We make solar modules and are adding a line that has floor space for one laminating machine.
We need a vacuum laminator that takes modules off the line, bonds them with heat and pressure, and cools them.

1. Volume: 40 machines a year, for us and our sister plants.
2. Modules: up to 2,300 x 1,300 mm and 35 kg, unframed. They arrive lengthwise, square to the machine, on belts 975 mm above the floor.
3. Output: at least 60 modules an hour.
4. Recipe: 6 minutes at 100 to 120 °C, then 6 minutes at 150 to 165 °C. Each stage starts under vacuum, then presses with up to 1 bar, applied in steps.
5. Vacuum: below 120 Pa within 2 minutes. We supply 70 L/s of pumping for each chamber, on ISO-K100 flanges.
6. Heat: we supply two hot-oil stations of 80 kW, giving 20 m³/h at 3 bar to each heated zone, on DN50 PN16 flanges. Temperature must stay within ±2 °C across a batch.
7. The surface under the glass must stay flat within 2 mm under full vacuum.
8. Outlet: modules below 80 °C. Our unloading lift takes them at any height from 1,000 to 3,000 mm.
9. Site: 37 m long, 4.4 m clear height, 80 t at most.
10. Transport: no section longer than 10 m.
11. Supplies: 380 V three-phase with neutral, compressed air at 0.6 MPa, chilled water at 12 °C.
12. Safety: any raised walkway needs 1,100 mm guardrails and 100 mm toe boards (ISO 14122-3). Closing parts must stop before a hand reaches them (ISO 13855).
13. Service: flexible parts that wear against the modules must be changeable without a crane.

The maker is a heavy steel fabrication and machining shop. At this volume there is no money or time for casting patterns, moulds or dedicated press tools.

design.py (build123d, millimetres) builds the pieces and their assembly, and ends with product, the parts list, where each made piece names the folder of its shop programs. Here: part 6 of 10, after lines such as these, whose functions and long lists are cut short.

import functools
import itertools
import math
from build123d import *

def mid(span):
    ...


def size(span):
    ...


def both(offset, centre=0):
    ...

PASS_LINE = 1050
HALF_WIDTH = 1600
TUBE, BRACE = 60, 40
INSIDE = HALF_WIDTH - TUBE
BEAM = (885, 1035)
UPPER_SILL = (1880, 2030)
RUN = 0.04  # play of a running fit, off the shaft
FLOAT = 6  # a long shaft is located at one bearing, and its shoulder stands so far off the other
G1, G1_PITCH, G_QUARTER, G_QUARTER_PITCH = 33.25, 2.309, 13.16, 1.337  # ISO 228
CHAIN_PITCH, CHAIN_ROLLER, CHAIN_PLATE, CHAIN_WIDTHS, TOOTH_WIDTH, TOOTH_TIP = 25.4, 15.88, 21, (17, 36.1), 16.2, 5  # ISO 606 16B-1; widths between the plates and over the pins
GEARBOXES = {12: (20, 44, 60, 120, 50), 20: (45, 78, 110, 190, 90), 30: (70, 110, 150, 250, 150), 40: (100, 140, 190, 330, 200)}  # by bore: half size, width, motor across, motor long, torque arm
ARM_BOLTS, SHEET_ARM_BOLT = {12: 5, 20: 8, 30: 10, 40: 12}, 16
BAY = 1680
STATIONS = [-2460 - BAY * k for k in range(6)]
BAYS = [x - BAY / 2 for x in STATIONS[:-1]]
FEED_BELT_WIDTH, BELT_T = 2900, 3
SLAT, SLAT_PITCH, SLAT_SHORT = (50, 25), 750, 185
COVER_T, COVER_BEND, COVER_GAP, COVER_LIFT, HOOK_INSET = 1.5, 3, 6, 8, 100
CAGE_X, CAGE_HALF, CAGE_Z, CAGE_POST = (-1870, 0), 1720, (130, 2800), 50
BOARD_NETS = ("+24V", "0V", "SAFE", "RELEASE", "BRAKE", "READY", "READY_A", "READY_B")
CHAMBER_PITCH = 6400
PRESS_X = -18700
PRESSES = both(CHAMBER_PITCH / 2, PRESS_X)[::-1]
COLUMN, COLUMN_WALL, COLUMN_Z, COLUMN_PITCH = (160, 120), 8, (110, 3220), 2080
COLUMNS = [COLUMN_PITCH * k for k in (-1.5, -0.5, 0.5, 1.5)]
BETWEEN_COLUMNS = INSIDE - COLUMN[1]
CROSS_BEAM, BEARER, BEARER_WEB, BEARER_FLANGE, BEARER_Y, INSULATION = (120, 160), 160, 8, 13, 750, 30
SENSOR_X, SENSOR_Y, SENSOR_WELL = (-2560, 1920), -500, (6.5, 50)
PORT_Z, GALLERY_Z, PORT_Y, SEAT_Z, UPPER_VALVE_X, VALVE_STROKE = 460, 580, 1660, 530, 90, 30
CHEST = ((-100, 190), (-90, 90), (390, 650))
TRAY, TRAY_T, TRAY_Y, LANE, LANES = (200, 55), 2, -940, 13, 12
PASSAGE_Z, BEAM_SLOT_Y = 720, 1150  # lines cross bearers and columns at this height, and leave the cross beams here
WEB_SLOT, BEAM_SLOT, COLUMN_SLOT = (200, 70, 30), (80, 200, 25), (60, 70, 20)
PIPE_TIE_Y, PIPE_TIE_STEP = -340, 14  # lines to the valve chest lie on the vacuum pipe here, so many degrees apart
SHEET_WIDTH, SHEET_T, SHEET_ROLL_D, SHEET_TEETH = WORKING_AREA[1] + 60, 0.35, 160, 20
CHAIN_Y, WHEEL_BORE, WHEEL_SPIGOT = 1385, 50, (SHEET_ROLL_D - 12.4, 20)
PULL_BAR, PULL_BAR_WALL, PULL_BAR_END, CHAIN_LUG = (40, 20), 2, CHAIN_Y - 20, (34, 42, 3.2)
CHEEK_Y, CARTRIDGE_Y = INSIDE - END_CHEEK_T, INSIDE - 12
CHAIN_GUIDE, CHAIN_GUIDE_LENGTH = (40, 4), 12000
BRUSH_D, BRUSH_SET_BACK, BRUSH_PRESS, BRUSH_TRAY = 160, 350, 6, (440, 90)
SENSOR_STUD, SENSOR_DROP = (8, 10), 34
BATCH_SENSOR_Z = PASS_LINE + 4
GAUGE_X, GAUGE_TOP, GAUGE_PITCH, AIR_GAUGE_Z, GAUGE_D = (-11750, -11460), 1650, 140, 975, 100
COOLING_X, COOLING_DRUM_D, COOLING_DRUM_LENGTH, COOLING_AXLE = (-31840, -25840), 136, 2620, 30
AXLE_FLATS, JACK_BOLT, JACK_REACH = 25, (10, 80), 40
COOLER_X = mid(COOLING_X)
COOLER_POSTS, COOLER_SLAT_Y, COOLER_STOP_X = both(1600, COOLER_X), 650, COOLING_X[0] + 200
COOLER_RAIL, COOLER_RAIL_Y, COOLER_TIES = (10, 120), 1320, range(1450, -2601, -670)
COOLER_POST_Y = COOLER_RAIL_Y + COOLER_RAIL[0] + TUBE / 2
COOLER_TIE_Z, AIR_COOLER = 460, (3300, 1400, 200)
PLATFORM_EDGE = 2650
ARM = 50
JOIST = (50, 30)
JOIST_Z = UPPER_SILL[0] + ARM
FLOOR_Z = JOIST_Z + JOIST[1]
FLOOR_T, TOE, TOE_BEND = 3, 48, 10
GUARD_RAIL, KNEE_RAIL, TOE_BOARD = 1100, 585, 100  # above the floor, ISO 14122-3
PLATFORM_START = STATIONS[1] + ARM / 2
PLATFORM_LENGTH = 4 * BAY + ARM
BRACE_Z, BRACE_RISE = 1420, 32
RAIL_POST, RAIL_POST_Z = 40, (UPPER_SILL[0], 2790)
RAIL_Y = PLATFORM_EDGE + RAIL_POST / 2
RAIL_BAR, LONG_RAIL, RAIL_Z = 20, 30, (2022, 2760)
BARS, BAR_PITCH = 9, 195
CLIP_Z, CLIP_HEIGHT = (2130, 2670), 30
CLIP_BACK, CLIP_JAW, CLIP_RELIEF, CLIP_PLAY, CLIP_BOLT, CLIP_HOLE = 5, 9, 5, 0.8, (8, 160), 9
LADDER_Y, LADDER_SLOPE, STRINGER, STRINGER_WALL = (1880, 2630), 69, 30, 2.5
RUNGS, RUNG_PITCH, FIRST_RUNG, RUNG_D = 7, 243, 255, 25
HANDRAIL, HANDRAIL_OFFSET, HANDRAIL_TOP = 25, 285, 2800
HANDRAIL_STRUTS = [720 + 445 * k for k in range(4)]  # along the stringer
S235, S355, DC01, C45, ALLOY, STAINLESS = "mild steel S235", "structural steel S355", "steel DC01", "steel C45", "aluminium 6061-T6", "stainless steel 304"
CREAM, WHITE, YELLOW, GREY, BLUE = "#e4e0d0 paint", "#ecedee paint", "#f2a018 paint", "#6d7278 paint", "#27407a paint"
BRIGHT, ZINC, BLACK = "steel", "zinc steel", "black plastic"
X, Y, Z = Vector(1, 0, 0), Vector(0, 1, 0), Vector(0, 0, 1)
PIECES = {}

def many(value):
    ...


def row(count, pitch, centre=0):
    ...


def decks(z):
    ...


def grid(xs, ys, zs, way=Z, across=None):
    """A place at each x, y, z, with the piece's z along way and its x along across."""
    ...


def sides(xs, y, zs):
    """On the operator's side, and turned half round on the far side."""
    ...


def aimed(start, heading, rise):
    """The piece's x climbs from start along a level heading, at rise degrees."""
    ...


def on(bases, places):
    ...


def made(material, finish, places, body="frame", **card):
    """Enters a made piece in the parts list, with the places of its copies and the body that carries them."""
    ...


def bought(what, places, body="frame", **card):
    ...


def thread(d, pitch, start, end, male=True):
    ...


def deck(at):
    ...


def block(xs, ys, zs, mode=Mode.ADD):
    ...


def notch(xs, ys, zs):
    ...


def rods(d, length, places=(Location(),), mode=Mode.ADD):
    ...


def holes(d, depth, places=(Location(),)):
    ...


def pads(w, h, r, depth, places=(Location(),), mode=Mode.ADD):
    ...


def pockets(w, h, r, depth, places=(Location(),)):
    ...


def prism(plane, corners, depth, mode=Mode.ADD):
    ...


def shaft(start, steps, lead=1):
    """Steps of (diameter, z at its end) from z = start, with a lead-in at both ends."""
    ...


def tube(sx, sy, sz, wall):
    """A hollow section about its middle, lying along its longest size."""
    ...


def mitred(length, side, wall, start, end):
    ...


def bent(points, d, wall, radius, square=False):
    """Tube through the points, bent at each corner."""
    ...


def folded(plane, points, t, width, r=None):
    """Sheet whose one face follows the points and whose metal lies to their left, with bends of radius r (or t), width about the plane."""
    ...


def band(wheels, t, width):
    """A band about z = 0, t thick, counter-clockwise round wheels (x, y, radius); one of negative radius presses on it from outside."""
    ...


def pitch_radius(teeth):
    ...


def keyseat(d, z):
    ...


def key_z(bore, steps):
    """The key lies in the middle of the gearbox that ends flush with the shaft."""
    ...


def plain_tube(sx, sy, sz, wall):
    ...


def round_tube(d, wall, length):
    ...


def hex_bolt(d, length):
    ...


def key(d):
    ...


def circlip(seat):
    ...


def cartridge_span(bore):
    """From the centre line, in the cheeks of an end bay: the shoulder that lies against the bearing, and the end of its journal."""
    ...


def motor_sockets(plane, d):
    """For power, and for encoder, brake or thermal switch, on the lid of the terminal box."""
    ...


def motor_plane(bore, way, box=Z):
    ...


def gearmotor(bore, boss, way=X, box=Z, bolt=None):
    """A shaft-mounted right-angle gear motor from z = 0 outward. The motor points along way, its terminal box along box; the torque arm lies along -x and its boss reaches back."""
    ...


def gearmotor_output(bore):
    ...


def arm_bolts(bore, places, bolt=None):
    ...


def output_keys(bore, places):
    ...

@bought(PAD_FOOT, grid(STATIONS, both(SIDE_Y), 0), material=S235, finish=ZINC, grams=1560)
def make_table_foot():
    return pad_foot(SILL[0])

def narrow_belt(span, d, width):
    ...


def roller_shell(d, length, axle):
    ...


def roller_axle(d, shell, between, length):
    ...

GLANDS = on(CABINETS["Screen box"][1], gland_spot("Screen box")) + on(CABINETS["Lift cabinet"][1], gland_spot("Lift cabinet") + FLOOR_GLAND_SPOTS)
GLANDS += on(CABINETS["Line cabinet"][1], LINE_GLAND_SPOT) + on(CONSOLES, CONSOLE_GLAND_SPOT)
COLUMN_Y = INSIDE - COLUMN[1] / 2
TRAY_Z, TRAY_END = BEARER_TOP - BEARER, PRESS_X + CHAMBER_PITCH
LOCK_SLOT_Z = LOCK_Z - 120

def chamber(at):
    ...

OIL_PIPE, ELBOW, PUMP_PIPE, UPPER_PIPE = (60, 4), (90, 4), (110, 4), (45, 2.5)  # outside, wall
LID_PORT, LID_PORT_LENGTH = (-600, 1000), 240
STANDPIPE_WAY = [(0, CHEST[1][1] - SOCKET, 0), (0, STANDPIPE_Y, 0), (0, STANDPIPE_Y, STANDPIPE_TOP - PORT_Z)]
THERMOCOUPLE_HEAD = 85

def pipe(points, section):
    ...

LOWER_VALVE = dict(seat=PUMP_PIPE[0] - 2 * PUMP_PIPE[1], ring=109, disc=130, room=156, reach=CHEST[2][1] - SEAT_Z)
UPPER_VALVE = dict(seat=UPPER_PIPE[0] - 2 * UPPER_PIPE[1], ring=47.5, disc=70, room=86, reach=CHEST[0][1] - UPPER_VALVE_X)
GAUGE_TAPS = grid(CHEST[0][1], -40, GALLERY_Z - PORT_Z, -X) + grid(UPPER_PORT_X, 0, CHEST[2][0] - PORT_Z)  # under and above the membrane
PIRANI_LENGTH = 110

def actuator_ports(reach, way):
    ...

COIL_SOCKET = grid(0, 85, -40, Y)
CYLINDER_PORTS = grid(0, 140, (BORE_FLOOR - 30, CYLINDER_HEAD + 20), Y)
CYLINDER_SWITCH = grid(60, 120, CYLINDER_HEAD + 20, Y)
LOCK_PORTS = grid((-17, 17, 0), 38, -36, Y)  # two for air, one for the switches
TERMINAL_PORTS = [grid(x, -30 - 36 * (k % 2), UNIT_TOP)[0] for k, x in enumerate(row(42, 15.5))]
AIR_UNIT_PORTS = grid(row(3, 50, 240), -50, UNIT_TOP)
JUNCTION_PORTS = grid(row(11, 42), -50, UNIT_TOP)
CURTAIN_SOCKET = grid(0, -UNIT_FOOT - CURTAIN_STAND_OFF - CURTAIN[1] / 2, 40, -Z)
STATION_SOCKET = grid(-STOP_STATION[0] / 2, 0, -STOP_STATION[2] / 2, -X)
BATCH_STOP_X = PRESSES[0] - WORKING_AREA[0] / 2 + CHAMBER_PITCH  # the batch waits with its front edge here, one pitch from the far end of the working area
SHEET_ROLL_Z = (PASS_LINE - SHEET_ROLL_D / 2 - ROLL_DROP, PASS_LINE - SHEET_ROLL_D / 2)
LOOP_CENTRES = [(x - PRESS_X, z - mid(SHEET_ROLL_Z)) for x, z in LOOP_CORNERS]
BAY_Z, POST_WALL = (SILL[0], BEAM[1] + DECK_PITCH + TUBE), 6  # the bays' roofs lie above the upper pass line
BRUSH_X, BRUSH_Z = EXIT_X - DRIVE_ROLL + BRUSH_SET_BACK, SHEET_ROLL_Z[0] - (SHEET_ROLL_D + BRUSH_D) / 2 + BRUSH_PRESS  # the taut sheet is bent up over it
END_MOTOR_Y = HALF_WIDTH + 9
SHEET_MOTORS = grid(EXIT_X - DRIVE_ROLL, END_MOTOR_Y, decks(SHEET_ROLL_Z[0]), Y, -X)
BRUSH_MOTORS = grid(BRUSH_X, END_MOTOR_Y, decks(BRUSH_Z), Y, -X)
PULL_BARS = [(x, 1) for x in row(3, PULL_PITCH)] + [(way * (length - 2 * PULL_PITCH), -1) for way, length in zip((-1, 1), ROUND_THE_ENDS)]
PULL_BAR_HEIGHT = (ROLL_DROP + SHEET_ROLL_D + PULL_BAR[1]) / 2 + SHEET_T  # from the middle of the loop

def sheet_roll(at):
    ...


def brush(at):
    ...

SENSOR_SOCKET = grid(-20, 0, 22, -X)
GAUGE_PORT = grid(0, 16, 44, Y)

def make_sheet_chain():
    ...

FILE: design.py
@bought(PIECES["Sheet chain"]["card"]["bought"] + ", other hand", grid(PRESS_X, -CHAIN_Y, decks(mid(SHEET_ROLL_Z)), -Y), material=S355, finish="blackened steel", grams=87000)
def make_front_sheet_chain():
    with BuildPart() as part:
        add(make_sheet_chain())
        mirror(about=Plane.XY, mode=Mode.REPLACE)
    return part.part


@made(STAINLESS, STAINLESS, [place for x, side in PULL_BARS for place in grid(PRESS_X + x, 0, decks(mid(SHEET_ROLL_Z) + side * PULL_BAR_HEIGHT), Z * side)])
def make_pull_bar():
    """It ends inside the chains, 12 clear of the teeth, on the lugs of two connecting links. It sags 4.5, less than half of the plates' ramps."""
    return plain_tube(PULL_BAR[0], 2 * PULL_BAR_END, PULL_BAR[1], PULL_BAR_WALL)


@bought("PTFE glass cloth 0.35 x 2460, hemmed to five bars", grid(PRESS_X, 0, decks(mid(SHEET_ROLL_Z)), -Y), material="fabric", finish="#3b342c plastic", grams=55000)
def make_transport_sheet():
    first, *others = [(x, y, SHEET_ROLL_D / 2) for x, y in LOOP_CENTRES]
    over_brush = [(BRUSH_X - PRESS_X, BRUSH_Z - mid(SHEET_ROLL_Z), -BRUSH_D / 2 - SHEET_T), (first[0] + 2 * BRUSH_SET_BACK, *first[1:])]
    with BuildPart() as part:
        band([first, *over_brush, *others], SHEET_T, SHEET_WIDTH)
        for x, side in PULL_BARS:
            for grow, mode in ((SHEET_T, Mode.ADD), (0, Mode.SUBTRACT)):
                block(both(PULL_BAR[0] / 2 + grow, x), both(PULL_BAR[1] / 2 + grow, side * PULL_BAR_HEIGHT), both(SHEET_WIDTH / 2), mode)
    return part.part


CHAIN_UNDERSIDES = [z + side * pitch_radius(SHEET_TEETH) - CHAIN_PLATE / 2 for z, side in zip(SHEET_ROLL_Z, (-1, 1))]


@made(S235, GREY, on(sides(PRESS_X, BETWEEN_COLUMNS, decks(CHAIN_UNDERSIDES)), [Rot(X=-90)]))
def make_chain_guide():
    side, t = CHAIN_GUIDE
    with BuildPart() as part:
        prism(Plane.YZ.offset(-CHAIN_GUIDE_LENGTH / 2), [(0, 0), (side, 0), (side, t), (t, t), (t, side), (0, side)], CHAIN_GUIDE_LENGTH)
    return part.part


@bought("brush roller 160 x 2500, nylon on a steel core, with journals 30 and keyseat", grid(BRUSH_X, 0, decks(BRUSH_Z), Y, -X), brush, finish="#d9d2b8 plastic", grams=31000)
def make_brush():
    core, journal = cartridge_span(30)
    steps = -journal, [(30 - RUN, FLOAT - core), (50, -SHEET_WIDTH / 2 - 20), (BRUSH_D, SHEET_WIDTH / 2 + 20), (50, core), (30 - RUN, END_MOTOR_Y + GEARBOXES[30][1])]
    with BuildPart() as part:
        shaft(*steps)
        keyseat(30, key_z(30, steps))
    return part.part


SHEET_MOTOR = "bevel-helical gear motor 380 V 2.2 kW with encoder, 60:1, hollow shaft 40"
BRUSH_MOTOR = "worm gear motor 380 V 0.37 kW, 10:1, hollow shaft 30"


@bought(SHEET_MOTOR, SHEET_MOTORS, finish=BLUE, grams=52000)
def make_sheet_motor():
    return gearmotor(40, END_MOTOR_Y - INSIDE, Y, bolt=SHEET_ARM_BOLT)


@bought(SHEET_MOTOR, SHEET_MOTORS, sheet_roll, finish=BRIGHT, grams=1800)
def make_sheet_motor_output():
    return gearmotor_output(40)


@bought("parallel key DIN 6885 A 12x8x50", output_keys(40, SHEET_MOTORS), sheet_roll, finish=BRIGHT, grams=36)
def make_sheet_key():
    return key(40)


@bought(BRUSH_MOTOR, BRUSH_MOTORS, finish=BLUE, grams=14000)
def make_brush_motor():
    return gearmotor(30, END_MOTOR_Y - INSIDE, Y)


@bought(BRUSH_MOTOR, BRUSH_MOTORS, brush, finish=BRIGHT, grams=900)
def make_brush_motor_output():
    return gearmotor_output(30)


@bought("parallel key DIN 6885 A 8x7x50", output_keys(30, BRUSH_MOTORS), brush, finish=BRIGHT, grams=21)
def make_brush_key():
    return key(30)


@bought("ISO4017 M10x90", arm_bolts(30, BRUSH_MOTORS))
def make_brush_arm_bolt():
    return hex_bolt(10, 90)


@bought("ISO4017 M16x100", arm_bolts(40, SHEET_MOTORS, SHEET_ARM_BOLT))
def make_torque_arm_bolt():
    return hex_bolt(SHEET_ARM_BOLT, 100)


@bought("circlip DIN 471, 40 x 1.75", on(SHEET_MOTORS, grid(0, 0, GEARBOXES[40][1])), sheet_roll, material="spring steel", finish="blackened steel", grams=6, flexible=True)
def make_sheet_circlip():
    return circlip(40)


# ---------------------------------------------------------------- cooling conveyor: chilled air blows up through a mesh belt
COOLING_Z = PASS_LINE - BELT_T - COOLING_DRUM_D / 2
COOLING_AXLE_END = COOLER_RAIL_Y + COOLER_RAIL[0] + 5
JACK_Y = both(COOLER_RAIL_Y + COOLER_RAIL[0] / 2)
COOLING_ROLLER = "conveyor tail drum 136 x 2620, axle 30 cross-tapped M10"
DRUM_MOTOR = "drum motor 136 x 2620, 380 V 370 W, 0.2 m/s, axle 30"


def cooling_drum(at):
    return f"{deck(at)} cooling {'belt' if at.X < COOLER_X else 'tail'}"


@made(S235, CREAM, grid(COOLER_POSTS, both(COOLER_POST_Y), mid(BAY_Z) - TUBE / 2))
def make_cooler_post():
    return plain_tube(TUBE, TUBE, size(BAY_Z) - TUBE, POST_WALL)


@made(S235, CREAM, grid(COOLER_POSTS, 0, decks(COOLER_TIE_Z)))
def make_cooler_tie():
    return plain_tube(TUBE, 2 * COOLER_POST_Y - TUBE, 2 * TUBE, 4)


@made(S235, CREAM, grid(COOLER_X, both(COOLER_SLAT_Y), decks(PASS_LINE - BELT_T - TUBE / 2)))
def make_cooler_slat():
    return plain_tube(size(COOLING_X) - SLAT_SHORT, TUBE, TUBE, 3)


@made(S235, CREAM, grid(COOLER_POSTS, 0, decks(PASS_LINE - BELT_T - 1.5 * TUBE)))
def make_belt_bearer():
    return plain_tube(2 * TUBE, 2 * COOLER_RAIL_Y, TUBE, 4)


@made(S235, CREAM, grid(COOLER_X, JACK_Y, decks(COOLING_Z)))
def make_cooler_rail():
    t, h = COOLER_RAIL
    with BuildPart() as part:
        block(both(size(COOLING_X) / 2 + 60), both(t / 2), (BEAM[1] - COOLING_Z - h, BEAM[1] - COOLING_Z))
        pockets(h, AXLE_FLATS + 0.2, 3, t, grid(-size(COOLING_X) / 2, -t / 2, (h - COOLING_AXLE) / 2, Y, Z))
        pockets(h, COOLING_AXLE + 0.2, 3, t, grid(size(COOLING_X) / 2 - JACK_REACH + h / 2, -t / 2, 0.1, Y))
        pockets(44, 10, 5, t, grid(list(COOLER_TIES), -t / 2, BEAM[1] - COOLING_Z - h + 16, Y))
        holes(SENSOR_STUD[0], t, grid(COOLER_STOP_X - COOLER_X, -t / 2, BATCH_SENSOR_Z - SENSOR_DROP - COOLING_Z, Y))
    return part.part


@bought(DRUM_MOTOR, grid(COOLING_X[0], 0, decks(COOLING_Z), Y), cooling_drum, finish=BRIGHT, grams=30000)
def make_drum_motor_shell():
    return roller_shell(COOLING_DRUM_D, COOLING_DRUM_LENGTH, COOLING_AXLE)


@bought(DRUM_MOTOR, grid(COOLING_X[0], 0, decks(COOLING_Z), Y), finish=ZINC, grams=15000)
def make_drum_motor_axle():
    """Its flats stand in the rails' slots, and take the motor's torque."""
    with BuildPart() as part:
        add(roller_axle(COOLING_AXLE, COOLING_DRUM_LENGTH, 2 * COOLER_RAIL_Y, 2 * COOLING_AXLE_END))
        for side, end in itertools.product((-1, 1), repeat=2):
            notch((side * AXLE_FLATS / 2, side * COOLING_AXLE), both(COOLING_AXLE), (end * (COOLER_RAIL_Y - 0.2), end * COOLING_AXLE_END))
    return part.part


@bought(COOLING_ROLLER, grid(COOLING_X[1], 0, decks(COOLING_Z), Y), cooling_drum, finish=BRIGHT, grams=29000)
def make_tail_drum():
    return roller_shell(COOLING_DRUM_D, COOLING_DRUM_LENGTH, COOLING_AXLE)


@bought(COOLING_ROLLER, grid(COOLING_X[1], 0, decks(COOLING_Z), Y), finish=ZINC, grams=15000,
        threads=[thread(JACK_BOLT[0], 1.5, (COOLING_AXLE / 2, 0, z), (-COOLING_AXLE / 2, 0, z), male=False) for z in JACK_Y])
def make_tail_drum_axle():
    with BuildPart() as part:
        add(roller_axle(COOLING_AXLE, COOLING_DRUM_LENGTH, 2 * COOLER_RAIL_Y, size(JACK_Y) + COOLING_AXLE))
        holes(JACK_BOLT[0], 2 * COOLING_AXLE, grid(-COOLING_AXLE, 0, JACK_Y, X))
    return part.part


@bought("ISO4017 M10x80", grid(COOLING_X[1] - JACK_REACH + JACK_BOLT[1], JACK_Y, decks(COOLING_Z), X))
def make_jack_bolt():
    """Its tip bears on the end of the rail's slot, and pushes the tail drum out to stretch and track the belt."""
    return hex_bolt(*JACK_BOLT)


@bought("open-mesh belt 2460 x 3, silicone coated, pin-joined in place", grid(COOLER_X, 0, decks(COOLING_Z), Y), material="silicone", finish="#5a4a38 rubber", grams=24000)
def make_cooling_belt():
    return narrow_belt(size(COOLING_X), COOLING_DRUM_D, SHEET_WIDTH)


FAN_SOCKET = grid(AIR_COOLER[0] / 2 - 400, AIR_COOLER[1] / 2 + 60, AIR_COOLER[2] / 2, Y)


@bought("air cooler 15 kW for chilled water, four fans 380 V 250 W", grid(COOLER_X, 0, decks(COOLER_TIE_Z + TUBE)), finish="aluminium", grams=140000)
def make_air_cooler():
    length, width, height = AIR_COOLER
    fans = grid(row(4, length / 4), 0, height)
    with BuildPart() as part:
        pads(length, width, 10, height)
        rods(650, 40, fans)
        holes(630, 40, fans)
        rods(180, 36, fans)
        rods(G1, 60, grid(both(60, 200 - length / 2), width / 2, height / 2, Y))
        pads(120, 120, 8, 60, on(FAN_SOCKET, grid(0, 0, -60)))
    return part.part


# ---------------------------------------------------------------- platforms, railings and ladders
# The operator's platform runs on beside both presses; the far one ends with the table, where the pipes come in
SECTIONS = [PLATFORM_START - PLATFORM_LENGTH * (k + 0.5) for k in range(3)]
PLATFORM_END = STATIONS[-1] - 8 * BAY
PRESS_ARMS = [x + offset for x in PRESSES for offset in COLUMNS[::-1]][:-1]
del PRESS_ARMS[len(COLUMNS)]
PRESS_ARMS.append(PLATFORM_END)
WALK_Z = FLOOR_Z + FLOOR_T
TALL_POST_Z = (RAIL_POST_Z[0], WALK_Z + GUARD_RAIL + RAIL_POST)
ARM_Y = mid((HALF_WIDTH, PLATFORM_EDGE))
JOIST_Y = (ARM_Y, PLATFORM_EDGE - JOIST[0] / 2)
SLOPE = math.radians(LADDER_SLOPE)
LADDER_TOP_X = PLATFORM_START + 17
LADDER_LENGTH = FLOOR_Z / math.sin(SLOPE)
LADDER_FOOT_X = LADDER_TOP_X + FLOOR_Z / math.tan(SLOPE)
STRINGER_Y = [side * y for side in (-1, 1) for y in LADDER_Y]
STRINGERS = [aimed((LADDER_FOOT_X, y, 0), -X, LADDER_SLOPE) for y in STRINGER_Y]


@made(S235, CREAM, grid(STATIONS[1:], both(ARM_Y), JOIST_Z - ARM / 2) + grid(PRESS_ARMS, -ARM_Y, JOIST_Z - ARM / 2))
def make_platform_arm():
    return plain_tube(ARM, PLATFORM_EDGE - HALF_WIDTH, ARM, 4)


@made(S235, CREAM, [aimed((x, side * HALF_WIDTH, BRACE_Z), Y * side, BRACE_RISE) for side in (-1, 1) for x in STATIONS[1:]])
def make_platform_brace():
    with BuildPart() as part:
        mitred((UPPER_SILL[0] - BRACE_Z) / math.sin(math.radians(BRACE_RISE)), BRACE, 3, BRACE_RISE, BRACE_RISE - 90)
    return part.part


@made(S235, WHITE, grid(PRESS_ARMS, -PLATFORM_EDGE - ARM / 2, TALL_POST_Z[1] / 2))
def make_platform_prop():
    """Beside the presses the railing's posts run down to the floor, as braces would cross the light curtain"""
    return plain_tube(ARM, ARM, TALL_POST_Z[1], 4)


@made(S235, WHITE, grid(SECTIONS[0], [side * y for side in (-1, 1) for y in JOIST_Y], mid((JOIST_Z, FLOOR_Z))) + grid(SECTIONS[1:], -min(JOIST_Y), mid((JOIST_Z, FLOOR_Z))))
def make_platform_joist():
    """Beside the presses the toe board, welded to each prop, is the floor's outer joist."""
    return plain_tube(PLATFORM_LENGTH, *JOIST, 3)


def platform_floor(toe):
    """Its outer flange, at -y, is the toe board; the inner one is welded to the machine's side."""
    half = (PLATFORM_EDGE - HALF_WIDTH) / 2
    with BuildPart() as part:
        folded(Plane.YZ, [(-half, toe), (-half, 0), (half, 0), (half, TOE)], FLOOR_T, PLATFORM_LENGTH, TOE_BEND)
    return part.part


@made(S235, WHITE, grid(SECTIONS[0], -ARM_Y, FLOOR_Z))
def make_platform_floor():
    return platform_floor(TOE)


@made(S235, WHITE, grid(SECTIONS[1:], -ARM_Y, FLOOR_Z) + grid(SECTIONS[0], ARM_Y, FLOOR_Z, across=-X))
def make_walkway_floor():
    return platform_floor(FLOOR_T + TOE_BOARD)


@made(S235, WHITE, grid(STATIONS[-1] - 3 * RAIL_POST, -RAIL_Y, mid(TALL_POST_Z)) + grid(STATIONS[1:], RAIL_Y, mid(TALL_POST_Z)))
def make_railing_post():
    return plain_tube(RAIL_POST, RAIL_POST, size(TALL_POST_Z), 3)


def clipped_upright(side, wall, heights):
    with BuildPart() as part:
        tube(side, side, size(heights), wall)
        holes(CLIP_HOLE, side, grid(-side / 2, 0, [z - mid(heights) for z in CLIP_Z], X))
    return part.part


@made(S235, WHITE, grid(STATIONS[1:], -RAIL_Y, mid(RAIL_POST_Z)))
def make_panel_post():
    return clipped_upright(RAIL_POST, 3, RAIL_POST_Z)


PANEL_SPAN, PANEL_BAR_Z = (BARS - 1) * BAR_PITCH, (RAIL_Z[0] + RAIL_BAR / 2, RAIL_Z[1] - RAIL_BAR / 2)


@made(S355, YELLOW, grid(BAYS[1:], -RAIL_Y, RAIL_Z))
def make_panel_rail():
    return plain_tube(PANEL_SPAN + RAIL_BAR, RAIL_BAR, RAIL_BAR, 2)


@made(S235, YELLOW, grid([x for bay in BAYS[1:] for x in row(BARS - 2, BAR_PITCH, bay)], -RAIL_Y, mid(RAIL_Z)))
def make_panel_bar():
    return plain_tube(RAIL_BAR, RAIL_BAR, size(PANEL_BAR_Z), 1.5)


@made(S235, YELLOW, grid([x for bay in BAYS[1:] for x in both(PANEL_SPAN / 2, bay)], -RAIL_Y, mid(RAIL_Z)))
def make_panel_end_bar():
    return clipped_upright(RAIL_BAR, 2, PANEL_BAR_Z)


CLIPS, CLIP_REACH = grid(STATIONS[1:], -RAIL_Y, CLIP_Z), (BAY - PANEL_SPAN) / 2
CLIP_END = CLIP_REACH + RAIL_BAR / 2 + CLIP_JAW


@made(S235, WHITE, CLIPS)
def make_panel_clip():
    """It straddles a post and the end bars of the panels on both hands. One bolt passes through all three, into its last jaw."""
    with BuildPart() as part:
        block(both(CLIP_END), (-RAIL_POST / 2 - CLIP_BACK, RAIL_BAR / 2), both(CLIP_HEIGHT / 2))
        for x, side in zip(row(3, CLIP_REACH), (RAIL_BAR, RAIL_POST, RAIL_BAR)):
            notch(both((side + CLIP_PLAY) / 2, x), both(side / 2), both(CLIP_HEIGHT / 2))
        notch(both(CLIP_REACH), (-CLIP_RELIEF, RAIL_BAR / 2), both(CLIP_HEIGHT / 2))
        holes(CLIP_HOLE, CLIP_JAW, grid(CLIP_END, 0, 0, -X))
        holes(CLIP_BOLT[0], CLIP_JAW, grid(-CLIP_END, 0, 0, X))
    return part.part


@bought("ISO4017 M8x160", on(CLIPS, grid(CLIP_END, 0, 0, X)))
def make_panel_bolt():
    return hex_bolt(*CLIP_BOLT)


RAIL_RUNS, LONG_RAIL_Y, LONG_RAIL_Z = row(3, 4 * BAY, STATIONS[-1] - 2 * BAY), PLATFORM_EDGE - LONG_RAIL / 2, (WALK_Z + KNEE_RAIL, WALK_Z + GUARD_RAIL - LONG_RAIL / 2)


@made(S235, YELLOW, grid(RAIL_RUNS[:2], -LONG_RAIL_Y, LONG_RAIL_Z) + grid(RAIL_RUNS[2], LONG_RAIL_Y, LONG_RAIL_Z))
def make_long_rail():
    return plain_tube(4 * BAY, LONG_RAIL, LONG_RAIL, 2)  # hand and knee rails beside the presses and on the far side, from post to post


END_RAIL_REACH = PLATFORM_EDGE - HALF_WIDTH - 140
END_RAIL = ([(0, y, z) for y, z in ((0, GUARD_RAIL + 20), (END_RAIL_REACH, GUARD_RAIL + 20), (END_RAIL_REACH, KNEE_RAIL - 50), (0, KNEE_RAIL - 50))], 32, 3, 96)


@made(S235, YELLOW, grid(PLATFORM_END, -PLATFORM_EDGE, WALK_Z) + grid(STATIONS[-1], PLATFORM_EDGE, WALK_Z, across=-X))
def make_end_rail():
    with BuildPart() as part:
        bent(*END_RAIL)
    return part.part


@made(S235, YELLOW, STRINGERS)
def make_ladder_stringer():
    with BuildPart() as part:
        mitred(LADDER_LENGTH, STRINGER, STRINGER_WALL, LADDER_SLOPE - 90, LADDER_SLOPE - 90)
    return part.part


@made(S235, YELLOW, [place for z in (FIRST_RUNG + RUNG_PITCH * k for k in range(RUNGS)) for place in grid(LADDER_FOOT_X - z / math.tan(SLOPE), both(mid(LADDER_Y)), z, Y)])
def make_ladder_rung():
    return round_tube(RUNG_D, 3, size(LADDER_Y) - STRINGER)


@made(S235, YELLOW, grid(PLATFORM_START + 20, both(mid(LADDER_Y)), FLOOR_Z - 30))
def make_ladder_head():
    return plain_tube(40, size(LADDER_Y) - STRINGER, 60, 3)


@made(S235, YELLOW, grid(LADDER_TOP_X, STRINGER_Y[:2], mid((FLOOR_Z, HANDRAIL_TOP))))
def make_ladder_post():
    return plain_tube(STRINGER, STRINGER, HANDRAIL_TOP - FLOOR_Z, 2.5)


HANDRAIL_START = HANDRAIL_STRUTS[0] - RAIL_BAR / 2


@made(S235, YELLOW, on(STRINGERS[:2], grid(HANDRAIL_START, 0, HANDRAIL_OFFSET)))
def make_ladder_handrail():
    meets_post = LADDER_LENGTH + (HANDRAIL_OFFSET * math.sin(SLOPE) - STRINGER / 2) / math.cos(SLOPE)
    with BuildPart() as part:
        mitred(meets_post - HANDRAIL_START, HANDRAIL, 2, 0, LADDER_SLOPE)
    return part.part


STRUT_SPAN = (STRINGER / 2, HANDRAIL_OFFSET - HANDRAIL / 2)


@made(S235, YELLOW, on(STRINGERS[:2], grid(HANDRAIL_STRUTS, 0, mid(STRUT_SPAN))))
def make_handrail_strut():
    return plain_tube(RAIL_BAR, RAIL_BAR, size(STRUT_SPAN), 1.5)


def off_stringer(along, off):
    return (off * math.sin(SLOPE) + (LADDER_LENGTH - along) * math.cos(SLOPE), 0, off * math.cos(SLOPE) + (along - LADDER_LENGTH) * math.sin(SLOPE))


HOOP_KNEE = off_stringer(LADDER_LENGTH, HANDRAIL_OFFSET)
LADDER_HOOP = ([*(off_stringer(HANDRAIL_STRUTS[0], off) for off in (STRINGER / 2, HANDRAIL_OFFSET)), HOOP_KNEE, (HOOP_KNEE[0], 0, GUARD_RAIL), (0, 0, GUARD_RAIL), (0, 0, 0)], STRINGER, STRINGER_WALL, 120, True)


@made(S235, YELLOW, grid(LADDER_TOP_X, STRINGER_Y[2:], FLOOR_Z))
def make_ladder_hoop():
    """The far ladder's handrail"""
    with BuildPart() as part:
        bent(*LADDER_HOOP)
    return part.part


# ---------------------------------------------------------------- the parts list as copies, joins and steps
def copies(name):
    return [PIECES[name]["make"]().moved(place) for place in PIECES[name]["places"]]


@functools.cache
def boxes(name):
    """Each copy's name, origin and the corners of the room that it takes."""
    own = PIECES[name]["make"]().bounding_box()
    found = []
    for k, place in enumerate(PIECES[name]["places"], 1):
        corners = [tuple((place * Pos(*corner)).position) for corner in itertools.product(*zip(own.min, own.max))]
        found.append((f"{name}-{k}", place.position, [min(c) for c in zip(*corners)], [max(c) for c in zip(*corners)]))
    return found


def anywhere(at):
    return True


def front(at):
    return at.Y < 0


def rear(at):
    return at.Y > 0


def at_lift(at):
    return CAGE_X[0] < at.X < CAGE_X[1]


def at_line(at):
    return at.X > CAGE_X[1]


def of(names, where=anywhere):
    return [copy for name in many(names) for copy, at, _, _ in boxes(name) if where(at)]


def one(name, where=anywhere):
    return of(name, where)[0]


def seams(names, others, how="weld"):
    """A join wherever a copy of the first pieces meets a copy of the others."""
    def meet(a, b):
        shared = sorted(min(a[3][k], b[3][k]) - max(a[2][k], b[2][k]) for k in range(3))
        return shared[0] > -0.3 and shared[1] > 0.3
    return [[a[0], b[0], how] for name in many(names) for other in many(others) for a in boxes(name) for b in boxes(other) if meet(a, b) and (name != other or a[0] < b[0])]


def put(names, way=Z, travel=100, where=anywhere, **words):
    chosen = names if str(names[0]).startswith("@") else of(names, where)
    return [{"put": chosen, **(words or {"from": way, "travel": travel})}] if chosen else []


def put_each(names, way, travel=100, where=anywhere):
    """One step a copy; way gives the direction, or the whole path, from the middle of the copy."""
    steps = []
    for copy, at, low, high in (box for name in many(names) for box in boxes(name)):
        if where(at):
            route = way((Vector(low) + Vector(high)) / 2)
            steps.append({"put": [copy], **({"path": route} if isinstance(route, list) else {"from": route, "travel": travel})})
    return steps


def screw_in(name, travel, where=anywhere):
    """One step a screw, each along its own axis."""
    return [{"put": [f"{name}-{k}"], "from": Plane(place).z_dir, "travel": travel} for k, place in enumerate(PIECES[name]["places"], 1) if where(place.position)]


def outward(at):
    return Y * math.copysign(1, at.Y)


def put_sides(names, travel=100, where=anywhere, out=1):
    """From outside on each side (out = -1: from the centre line)."""
    return [step for side in (-1, 1) for step in put(names, Y * side * out, travel, lambda at: where(at) and at.Y * side > 0)]


def hang(names):
    """Covers go on from outside and drop on their hooks."""
    return put(names, where=front, path=[Z * COVER_LIFT, Y * -150]) + put(names, where=rear, path=[Z * COVER_LIFT, Y * 150])


def group(name, steps, way=Z, travel=100, **words):
    return [{"group": name, "steps": steps}, *put([f"@{name}"], way, travel, **words)]


def hinge(name, at, axis, carrier="frame", **words):
    return {"name": name, "type": "hinge", "on": carrier, "moves": name, "at": at, "axis": axis, **words}


def slide(name, at, axis, travel, **words):
    return {"name": name, "type": "slide", "on": "frame", "moves": name, "at": at, "axis": axis, "range": travel, **words}


def drive(joint, fixed, moving, rated, peak, speed, where=anywhere, **words):
    return {"joint": joint, "by": [one(fixed, where), one(moving, where)], "rated": rated, "peak": peak, "speed": speed, **words}


def on_deck(name):
    return lambda at: deck(at) == name


def carried_by(name, body):
    return one(name, lambda at: PIECES[name]["body"](at) == body)


# ---------------------------------------------------------------- cables and hoses
def cores(*nets):
    """Each net is (name, colour, amps); they take the pins in turn."""
    return [[net, str(pin), str(pin), colour, amps] for pin, (net, colour, amps) in enumerate(nets, 1)]


def hose(d, bore):
    return {"kind": f"PU hose {d}x{bore}", "d": d}


def motor_cable(amps):
    return {"kind": "4x1.5 screened cable", "d": 8.5, "cores": cores(("U", "brown", amps), ("V", "black", amps), ("W", "grey", amps), ("PE", "green-yellow", 0))}


def sensor_cable(second, fourth, amps=0.2):
    return {"kind": "4x0.34 cable", "d": 5, "cores": cores(("+24V", "brown", amps), (second, "white", 0.02), ("0V", "blue", amps), (fourth, "black", 0.02))}  # IEC 60947-5-2


COIL_CABLE = {"kind": "2x0.5 cable", "d": 5, "cores": [["0V", "3", "3", "blue", 0.5], ["VENT", "4", "4", "black", 0.5]]}
THERMOCOUPLE_CABLE = {"kind": "2x0.5 PTFE thermocouple cable", "d": 4.2, "cores": cores(("K+", "green", 0), ("K-", "white", 0))}
BUS_CABLE = {"kind": "4x0.75 screened twisted-pair CAN cable", "d": 8, "cores": [[net, pin, pin, colour, amps] for net, pin, colour, amps in (
    ("+24V", "2", "red", 1.2), ("0V", "3", "black", 1.2), ("CAN_H", "4", "white", 0.05), ("CAN_L", "5", "blue", 0.05))]}
ENCODER_NETS = (("0V", "white", 0.1), ("+24V", "brown", 0.1), ("A+", "green", 0.02), ("A-", "yellow", 0.02), ("B+", "grey", 0.02), ("B-", "pink", 0.02))
ENCODER_CABLE = {"kind": "6x0.25 screened twisted-pair cable", "d": 6.5, "cores": cores(*ENCODER_NETS)}
HOIST_CABLE = {"kind": "8x0.5 screened twisted-pair cable", "d": 8, "cores": cores(*ENCODER_NETS, ("BRAKE", "red", 1.2), ("0V", "blue", 1.2))}
SUPPLY_CABLE = {"kind": "5x2.5 cable", "d": 13, "cores": cores(("L1", "brown", 8), ("L2", "black", 8), ("L3", "grey", 8), ("N", "blue", 1), ("PE", "green-yellow", 0))}
LINK_CABLE = {"kind": "6x0.5 screened twisted-pair cable", "d": 6.5, "cores": cores(("SAFE", "brown", 0.1), ("0V", "white", 0.1), ("BUS_A", "green", 0.05), ("BUS_B", "yellow", 0.05), ("SAFE_2", "grey", 0.1), ("0V", "pink", 0.1))}
STOP_CABLE = {"kind": "4x0.34 cable", "d": 5, "cores": cores(("STOP_11", "brown", 0.02), ("STOP_12", "white", 0.02), ("STOP_21", "blue", 0.02), ("STOP_22", "black", 0.02))}
TRIP, CALLS = ("TRIP_11", "TRIP_12", "TRIP_21", "TRIP_22"), ("CALL_LOWER", "CALL_UPPER", "TAKING")
INTERLOCK_CABLE = {"kind": "14x0.34 cable", "d": 8.5, "cores": cores(*((net, "black", 0.05) for net in ("STOP_12", "STOP_13", "STOP_22", "STOP_23", *TRIP, "READY_A", "READY_B", *CALLS, "0V")))}
DC_MOTOR_CABLE = {"kind": "2x1.5 flex cable", "d": 6.5, "cores": cores(("M+", "red", 3.2), ("M-", "black", 3.2))}
SLACK, SLEEVE_END, SHORTEST_TAIL, KEYED = 3, 110, 175, {"keyed": "numbered sleeve"}
PLUGS = {"M23": 64, "M12": 40, "M8": 30, "fitting": 15}  # how far each stands out of its socket
PHASES, BUS, STOP_LOOPS = ("L1", "L2", "L3"), ("BUS_A", "BUS_B"), ("STOP_11", "STOP_12", "STOP_21", "STOP_22")
LIFT_BUTTONS, CONSOLE_BUTTONS = ("START", "HALT", "RESET", "MANUAL"), ("START", "HALT")
SIGNAL_WIRE, EARTH_WIRE, CONDUIT = "0.5 mm2 blue", "2.5 mm2 green-yellow", "conduit 12"
DOORS_OFF = f"Cable gland-{len(GLANDS)}"  # the cabinets are wired after this copy, before their doors go on


def ends(name, where, spots, by="fitting"):
    """The ports or sockets of the copies that stand there; each spot has its z outward."""
    return [{"on": f"{name}-{k}", "by": by, "at": (place * spot).position, "out": Plane(place * spot).z_dir}
            for k, place in enumerate(PIECES[name]["places"], 1) if where(place.position) for spot in spots]


def before(end, reach):
    return end["at"] + end["out"] * reach


def harness(name, **words):
    return {"name": name, **words, "ends": {}, "holds": {}, "runs": [], "wires": [], "cables": []}


def tie(copy, at, along):
    return {"tie": copy, "at": Vector(at), "along": along}


def mount(copy, at, along):
    """A self-adhesive tie mount, or cloth tape round a pipe or bridge."""
    return {"by": "tape", "on": copy, "at": Vector(at), "along": along}


def eased(points, d):
    """The way through the points in short steps, with a bend of six diameters' radius at each corner."""
    points = [point for point, _ in itertools.groupby(map(Vector, points))]
    bends = points[:1]
    for last, corner, then in zip(points, points[1:], points[2:]):
        reach = min(6 * d, (last - corner).length / 2.1, (then - corner).length / 2.1)
        back, ahead = ((point - corner).normalized() * reach for point in (last, then))
        bends += [corner + back, corner + (back + ahead) * 0.29, corner + ahead]
    legs = [(a, b, math.ceil((b - a).length / 120)) for a, b in zip(bends, bends[1:] + points[-1:])]
    return [a + (b - a) * (k / steps) for a, b, steps in legs for k in range(steps)] + points[-1:]


def length_of(points):
    return sum((b - a).length for a, b in zip(points, points[1:]))


def run(loom, *stops, d=None, **words):
    """A stretch by ends, holds and points; with its diameter d, it is cut to lie free along them. Gives the name of its last stop."""
    via, points = [], []
    for stop in stops:
        if isinstance(stop, dict):
            hold, stop = stop, f"hold {len(loom['holds']) + 1}"
            loom["holds"][stop] = hold
        if d and isinstance(stop, str):
            spot = {**loom["holds"], **loom["ends"]}[stop]
            at = before(spot, PLUGS.get(spot["by"].split()[0], 5)) if "out" in spot else spot["at"]
            if via:
                way = eased([*points, at], d)
                via += [math.ceil(length_of(way)) + SLACK, *([round(value, 1) for value in point] for point in way[1:-1])]
            points = [at]
        (via if isinstance(stop, str) or not d else points).append(stop)
    loom["runs"].append({"via": via, **words})
    return via[-1]


def connect(loom, name, line, start, end):
    loom["ends"].update({f"{name} source": start, name: end})
    loom["cables"].append({**line, "from": f"{name} source", "to": name})
    return f"{name} source", name


def lay(loom, name, line, start, way, end):
    """One cable or hose, free from end to end."""
    first, last = connect(loom, name, line, start, end)
    run(loom, first, *way, last, d=line["d"])


def lay_in_tray(loom, name, line, start, way, end):
    """One cable or hose by the deck's near tray. Where it runs on far from the tray, a sleeve shields it from the plate's heat."""
    reached, last = connect(loom, name, line, start, end)
    corners, stops = zip(*((point, next(alike)) for point, alike in itertools.groupby((start, *way, end), lambda stop: Vector(stop["at"] if isinstance(stop, dict) else stop))))
    legs = list(enumerate(zip(corners, corners[1:]), 1))
    lying, main = max(((b - a).length, k) for k, (a, b) in legs if a.Z == b.Z and a.Y == b.Y and abs(a.Y - TRAY_Y) < TRAY[0] / 2)

    def mark(k, corner, way):
        along = (corners[k] - corners[k - 1]).normalized()
        return {"at": corners[corner] + along * way * max(SLEEVE_END, 15 * line["d"]), "along": along}

    back, held = (next(k for k in along if isinstance(stops[k], dict)) for along in (range(main - 1, -1, -1), range(main, len(stops))))
    marks = [(k, mark(k, k, -1)) for k, (a, b) in legs[back + 1:held] if (b - a).length > 2 * SLEEVE_END
             and min(length_of(corners[back:k + 1]) - 4 * SLEEVE_END, length_of(corners[k:held + 1])) > SHORTEST_TAIL]
    pairs = itertools.combinations([(back + 1, stops[back]), *marks, (held, stops[held])], 2)
    stretches = [(length_of([a["at"], *corners[i:j], b["at"]]), i, j, a, b) for (i, a), (j, b) in pairs if i < main < j]
    stretches = [stretch for stretch in stretches if lying > 0.54 * stretch[0]]
    sleeved = {"d": line["d"], "cover": "sleeve"}
    if not stretches and lying < 3 * SLEEVE_END:
        return run(loom, reached, *way, last, **sleeved)
    _, i, j, entry, leaving = max(stretches, default=(lying, main, main, mark(main, main - 1, 1), mark(main, main, -1)))
    if entry is not start:
        ramp = (entry["at"] - corners[i - 1]) * (0.6 if i == main else 0)  # it comes down into the tray at a slope
        reached = run(loom, reached, *stops[1:i - 1], corners[i - 1] + ramp, entry, **sleeved)
    reached = run(loom, reached, *stops[i:j], last if leaving is end else leaving, **{"in": one("Cable tray", on_deck(deck(corners[main])))})
    j += leaving is stops[j]
    for k, (a, b) in legs[j:]:
        if b.Y - a.Y > 2 * abs(TRAY_Y):  # drawn straight through a cross beam, to the far side
            reached, j = run(loom, reached, *stops[j:k], mark(k, k - 1, 1), **sleeved), k
            reached = run(loom, reached, mark(k, k, -1), d=line["d"])
    if leaving is not end:
        run(loom, reached, *stops[j:-1], last, **sleeved)


def link(loom, nets, wire, amps, *stations):
    """Single wires of each net from one end to the next, each on that end's next free terminal, or on a board's own terminal for the net."""
    def terminal(station, net):
        taken = {pin for _, *pins, _, _ in loom["wires"] for pin in pins if pin.startswith(f"{station}.")}
        return f"{station}.{BOARD_NETS.index(net) + 1 if 'board' in loom['ends'][station] else len(taken) + 1}"

    wire += " 600 V" * ("isolator" in loom["ends"])  # all that share a duct with the mains, EN 60204-1
    for net in many(nets):
        pins = [terminal(station, net) for station in stations]
        loom["wires"] += [[net, a, b, wire, amps] for a, b in zip(pins, pins[1:])]


def trunk(loom, branches, hold, **words):
    """A bundle along x. Each branch is (name, end, way), and its way ends on the bundle. Gives the names of the forks."""
    forks = {}
    for name, end, way in sorted(branches, key=lambda branch: branch[2][-1].X):
        fork = forks.setdefault(round(way[-1].X), f"fork {len(forks) + 1}")
        loom["ends"][name], loom["holds"][fork] = end, {**hold, "at": way[-1], "along": X}
        run(loom, name, *way[:-1], fork, dressed=True)
    run(loom, *forks.values(), **words)
    return list(forks.values())

class Lane:
    """One line's place in a deck's tray. Each method gives the way from the tray to an end."""

    def __init__(self, number, level):
        self.y = row(LANES, LANE, TRAY_Y)[number % LANES]
        self.z = level + TRAY_Z + TRAY_T + LANE * (number // LANES + 0.6)
        self.level, self.passage, self.over = level, level + PASSAGE_Z + 20, level + PASSAGE_Z + 60

    def rise(self, x, z):
        return [(x, self.y, self.z), (x, self.y, z)]

    def cross(self, x, z):
        """Down into the cross beam at x, and up out of it on the far side."""
        y, inside = self.y - TRAY_Y + BEAM_SLOT_Y, self.level + TRAY_Z - CROSS_BEAM[1] / 2
        return self.rise(x, inside) + [(x, y, inside), (x, y, z)]

    def to_unit(self, end):
        x, y, _ = end["at"]
        return self.rise(x, self.over + 20) + [(x, y, self.over + 20)]

    def to_junction_box(self, end, beam_x):
        x, y, _ = end["at"]
        way = self.cross(beam_x, self.over)
        return way + [(x, way[-1][1], self.over), (x, y, self.over)]

    def to_cylinder(self, end, beam_x):
        x, y, z = end["at"]
        low = z < self.z
        if y < 0:
            return self.rise(x - 30, self.over) + [(x, y + 180, self.over), (x, y + 180, z)] if low else self.rise(x, z)
        way = self.cross(beam_x + math.copysign(1, beam_x - x) * 26 * low, self.passage - 30 if low else z)
        return way + [(x, *way[-1][1:])] + [(x, way[-1][1], z)] * low

    def to_column(self, x, y):
        return (self.rise if y < 0 else self.cross)(x, self.passage)

    def to_lock(self, end):
        """Up inside the lock's column, taped to the bridge under each of its two slots."""
        (x, y, _), out = end["at"], outward(end["at"])
        low, high = (self.level + z - COLUMN_SLOT[1] / 2 + 5 for z in (PASSAGE_Z, LOCK_SLOT_Z))
        column = one("Lock column", lambda at: abs(at.X - x) < COLUMN[0] and at.Y * y > 0)
        inner, middle, outer = (across * out.Y for across in row(3, (COLUMN[1] - COLUMN_WALL) / 2, COLUMN_Y))
        way = [(x, inner - 60 * out.Y, low), mount(column, (x, inner, low), out), (x, middle, low), (x, middle, high), mount(column, (x, outer, high), out), (x, y, high)]
        return self.to_column(x, y) + way

    def to_curtain(self, end, column_x):
        x, y, _ = end["at"]
        return self.to_column(mid((x, column_x)), y) + [(mid((x, column_x)), y, self.passage), before(end, 100)]

    def to_sensor(self, end):
        x, y, _ = end["at"]
        return self.rise(x, self.passage) + [(x, y, self.passage)]

    def to_chest(self, end, press_x, place):
        """Through the bearer's web, and taped side by side round the top of the vacuum pipe; place counts from the middle line."""
        near, x, axis = before(end, 90), press_x + place * (LANE + 2), Vector(press_x, PIPE_TIE_Y, self.level + GALLERY_Z)
        on_pipe = axis + Z.rotate(Axis.Y, place * PIPE_TIE_STEP) * (ELBOW[0] / 2 + 4.5)
        here = lambda at: chamber(at) == chamber(axis)
        pipe = of("Vacuum elbow", here)[0]
        way = self.rise(x, self.passage) + [(x, BEARER - BEARER_Y, self.passage), on_pipe - Y * 70]
        if abs(near.X - press_x) < ELBOW[0] / 2:  # its port lies over the pipe
            return way + [mount(pipe, on_pipe + Y * 175, Y), on_pipe + Y * 220, before(end, 60)]
        way += [mount(pipe, on_pipe, Y), on_pipe + Y * 45]
        if end["out"] == -Y:  # its port lies beside the chest
            edge = Vector(press_x + CHEST[0][1] - 12 + (near.Z - self.level - PORT_Z) / 2, CHEST[1][0] - 4.5, near.Z + 92)
            over = Vector(edge.X, edge.Y, axis.Z + 70)
            return way + [over - Y * 100, over, mount(one("Valve chest", here), edge, -Z), edge - Z * 30, before(end, 60)]
        return way + [*((near.X, PIPE_TIE_Y + 80, z) for z in (max(near.Z, axis.Z), near.Z)), near]

    def to_gauge(self, end, riser_x):
        """Through the entry cheek's window, clear of the sloping chain, and along the back of the gauge panel."""
        near, behind, x = before(end, 56), 12 - HALF_WIDTH, riser_x - 160
        return [(TRAY_END, self.y, self.z), (x, self.y, self.z), (x, behind, self.z), (riser_x, behind, self.z + 160), (riser_x, behind, near.Z), near]

    def to_batch_sensor(self, end):
        """Along the entry cheek, and taped to it under the sensor."""
        here, x, y, z = (lambda at: front(at) and at.X > PRESS_X), TRAY_END + 100, 3 - CHEEK_Y, self.level + BEAM[0] - 15
        cheek = of("Entry cheek", here)[bool(self.level)]
        return self.rise(x, z - 70) + [(x, y, z - 70), (BATCH_STOP_X, y, z - 70), {**mount(cheek, (BATCH_STOP_X, y, z - 10), Z), "after": cheek}]

    def to_bay(self, end, beam_x):
        """Past the last column, and out through the cheek's window."""
        x, y, z = end["at"]
        way = self.rise(beam_x, z) if y < 0 else self.cross(beam_x, z)
        return way + [(x, way[-1][1], z)]


def chamber_lines(name, level, number, press_x):
    """All that hangs on one chamber's valve terminal, and its two gauges."""
    here = lambda at: deck(at) == name and abs(at.X - press_x) < CHAMBER_PITCH / 2
    air, signals = (harness(f"{kind} {name} {number}", after="Cable tray-1") for kind in ("Air", "Signals"))
    ports = enumerate(ends("Valve terminal", here, TERMINAL_PORTS))
    slots = iter((-3, 5, *range(-2, 5)))  # the vent valves' cables lie outermost on the pipe, each on its valve's side
    outer = lambda end: press_x + math.copysign(COLUMNS[-1], end["at"].X - press_x)

    def serve(titles, line, targets, way, plug="M12 4"):
        for title, end in zip(titles, targets):
            (k, source), piped = next(ports), end["by"] == "fitting"
            lane = Lane(k, level)
            lay_in_tray(air if piped else signals, title, line, source if piped else {**source, "by": plug, **KEYED}, lane.to_unit(source)[::-1] + way(lane, end), end if piped else {**end, **KEYED})

    to_chest = lambda lane, end: lane.to_chest(end, press_x, next(slots))
    to_cylinder = lambda lane, end: lane.to_cylinder(end, outer(end))
    serve([f"lid cylinder {k} {way}" for k in range(1, 5) for way in ("up", "down")], hose(12, 8), ends("Lid cylinder", here, CYLINDER_PORTS), to_cylinder)
    serve(["supply"], hose(12, 9), ends("Air service unit", on_deck(name), [AIR_UNIT_PORTS[2 - number]]), Lane.to_unit)
    locks = [f"{side} {end} lock" for side in ("front", "rear") for end in ("exit", "entry")]
    serve([f"{title} {way}" for title in locks for way in ("in", "out")], hose(6, 4), ends("Lock cylinder", here, LOCK_PORTS[:2]), Lane.to_lock)
    serve(["chamber vent"], COIL_CABLE, ends("Vent valve", here, COIL_SOCKET, "M12 4"), to_chest)
    serve(["membrane regulator"], sensor_cable("SET", "PRESSURE", 0.5), ends("Membrane regulator", here, COIL_SOCKET, "M12 4"), to_chest)
    for valve, sizes, way in (("Chamber valve", LOWER_VALVE, -Y), ("Membrane valve", UPPER_VALVE, -X)):
        serve([f"{valve.lower()} {move}" for move in ("open", "shut")], hose(8, 6), ends(f"{valve} cylinder", here, actuator_ports(sizes["reach"], way)), to_chest)
    serve(["transmitter"], sensor_cable("VACUUM", "FAULT"), ends("Vacuum transmitter", here, grid(0, 0, -PIRANI_LENGTH, -Z), "M12 4"), to_chest)
    serve([f"thermocouple {k + 1}" for k in range(len(SENSOR_X))], THERMOCOUPLE_CABLE, ends("Thermocouple", here, grid(0, 0, THERMOCOUPLE_HEAD), "M12 4"), Lane.to_sensor)
    serve([f"lid position {k}" for k in range(1, 5)], sensor_cable("POSITION", "LID_UP"), ends("Lid cylinder", here, CYLINDER_SWITCH, "M12 4"), to_cylinder)
    serve([f"{title} switches" for title in locks], sensor_cable("PIN_BACK", "PIN_OUT"), ends("Lock cylinder", here, LOCK_PORTS[2:], "M8 4"), Lane.to_lock)
    serve(["front curtain", "rear curtain"], sensor_cable("OSSD1", "OSSD2"), ends("Light curtain", here, CURTAIN_SOCKET, "M12 4"), lambda lane, end: lane.to_curtain(end, outer(end)))
    if level:  # the upper lids are housed, and the curtain's socket stays spare
        next(ports)
    serve(["front stop", "rear stop"], STOP_CABLE, ends("Stop station", here, STATION_SOCKET, "M12 4"), lambda lane, end: lane.to_curtain(end, outer(end)))
    in_bay = lambda at: chamber(at) == f"{name} {number}"
    serve(["bay stop 1", "bay stop 2"], STOP_CABLE, ends("Bay stop button", in_bay, grid(0, 0, 45), "M12 4"), lambda lane, end: lane.to_bay(end, outer(end)))
    serve(["bus"], BUS_CABLE, ends("Junction box", on_deck(name), [JUNCTION_PORTS[number - 1]], "M12 5"),
          lambda lane, end: lane.to_junction_box(end, PRESSES[1] + COLUMNS[2] + both(8.5)[number - 1]), "M12 5")
    if number == 1:
        serve(["batch sensor"], sensor_cable("TEACH", "BATCH"), ends("Batch sensor", in_bay, SENSOR_SOCKET, "M12 4"), Lane.to_batch_sensor)
    gauges = ends("Vacuum gauge", anywhere, GAUGE_PORT)
    for room, (title, tap) in enumerate(zip(("chamber gauge", "membrane gauge"), ends("Valve chest", here, on(GAUGE_TAPS, grid(3, 0, 0, -Z))))):
        k = 2 * (number - 1) + room
        lane, dial = Lane(len(TERMINAL_PORTS) + k, level), k + 4 * (not level)
        lay_in_tray(air, title, hose(6, 4), tap, to_chest(lane, tap)[::-1] + lane.to_gauge(gauges[dial], row(8, 8, GAUGE_X[0] + 85)[dial]), gauges[dial])
    return [air, signals, lid_hose(f"Lid hose {number + 2 * bool(level)}", here)]


def lid_hose(title, here):
    """It arches from the standpipe to the room above the membrane, and follows the lid's stroke."""
    loom, bore = harness(title, after=one("Rod nut", here)), UPPER_PIPE[0]
    (start,), (end,) = ends("Standpipe", here, grid(*STANDPIPE_WAY[-1])), ends("Lid port", here, grid(0, 0, LID_PORT_LENGTH / 2))
    rise = end["at"].Z - start["at"].Z
    span = end["at"] - before(start, rise)
    loom["ends"] = {"tail 1": start, "tail 2": end}
    loom["cables"] = [{"kind": f"wire-reinforced PU hose {bore + 8}x{bore}", "d": bore + 8, "from": "tail 1", "to": "tail 2"}]
    run(loom, "tail 1", round(rise + math.pi * span.length / 2), before(start, rise), before(end, span.length / 2) - span / 2, "tail 2")
    return loom


def air_gauge_line():
    loom, lane = harness("Air gauge", after="Air gauge-1"), Lane(len(TERMINAL_PORTS) + 4, 0)
    (source,), (dial,) = ends("Air service unit", on_deck("lower"), AIR_UNIT_PORTS[2:]), ends("Air gauge", anywhere, GAUGE_PORT)
    lay_in_tray(loom, "air gauge", hose(6, 4), source, lane.to_unit(source)[::-1] + lane.to_gauge(dial, GAUGE_X[0] - 80), dial)
    return loom


def motor_ends(name, where, bore, way, box=Z, plugs=("M23 6", "M12 8")):
    sockets = motor_sockets(motor_plane(bore, way, box), GEARBOXES[bore][2])
    return [ends(name, where, [socket], plug)[0] for socket, plug in zip(sockets, plugs)]
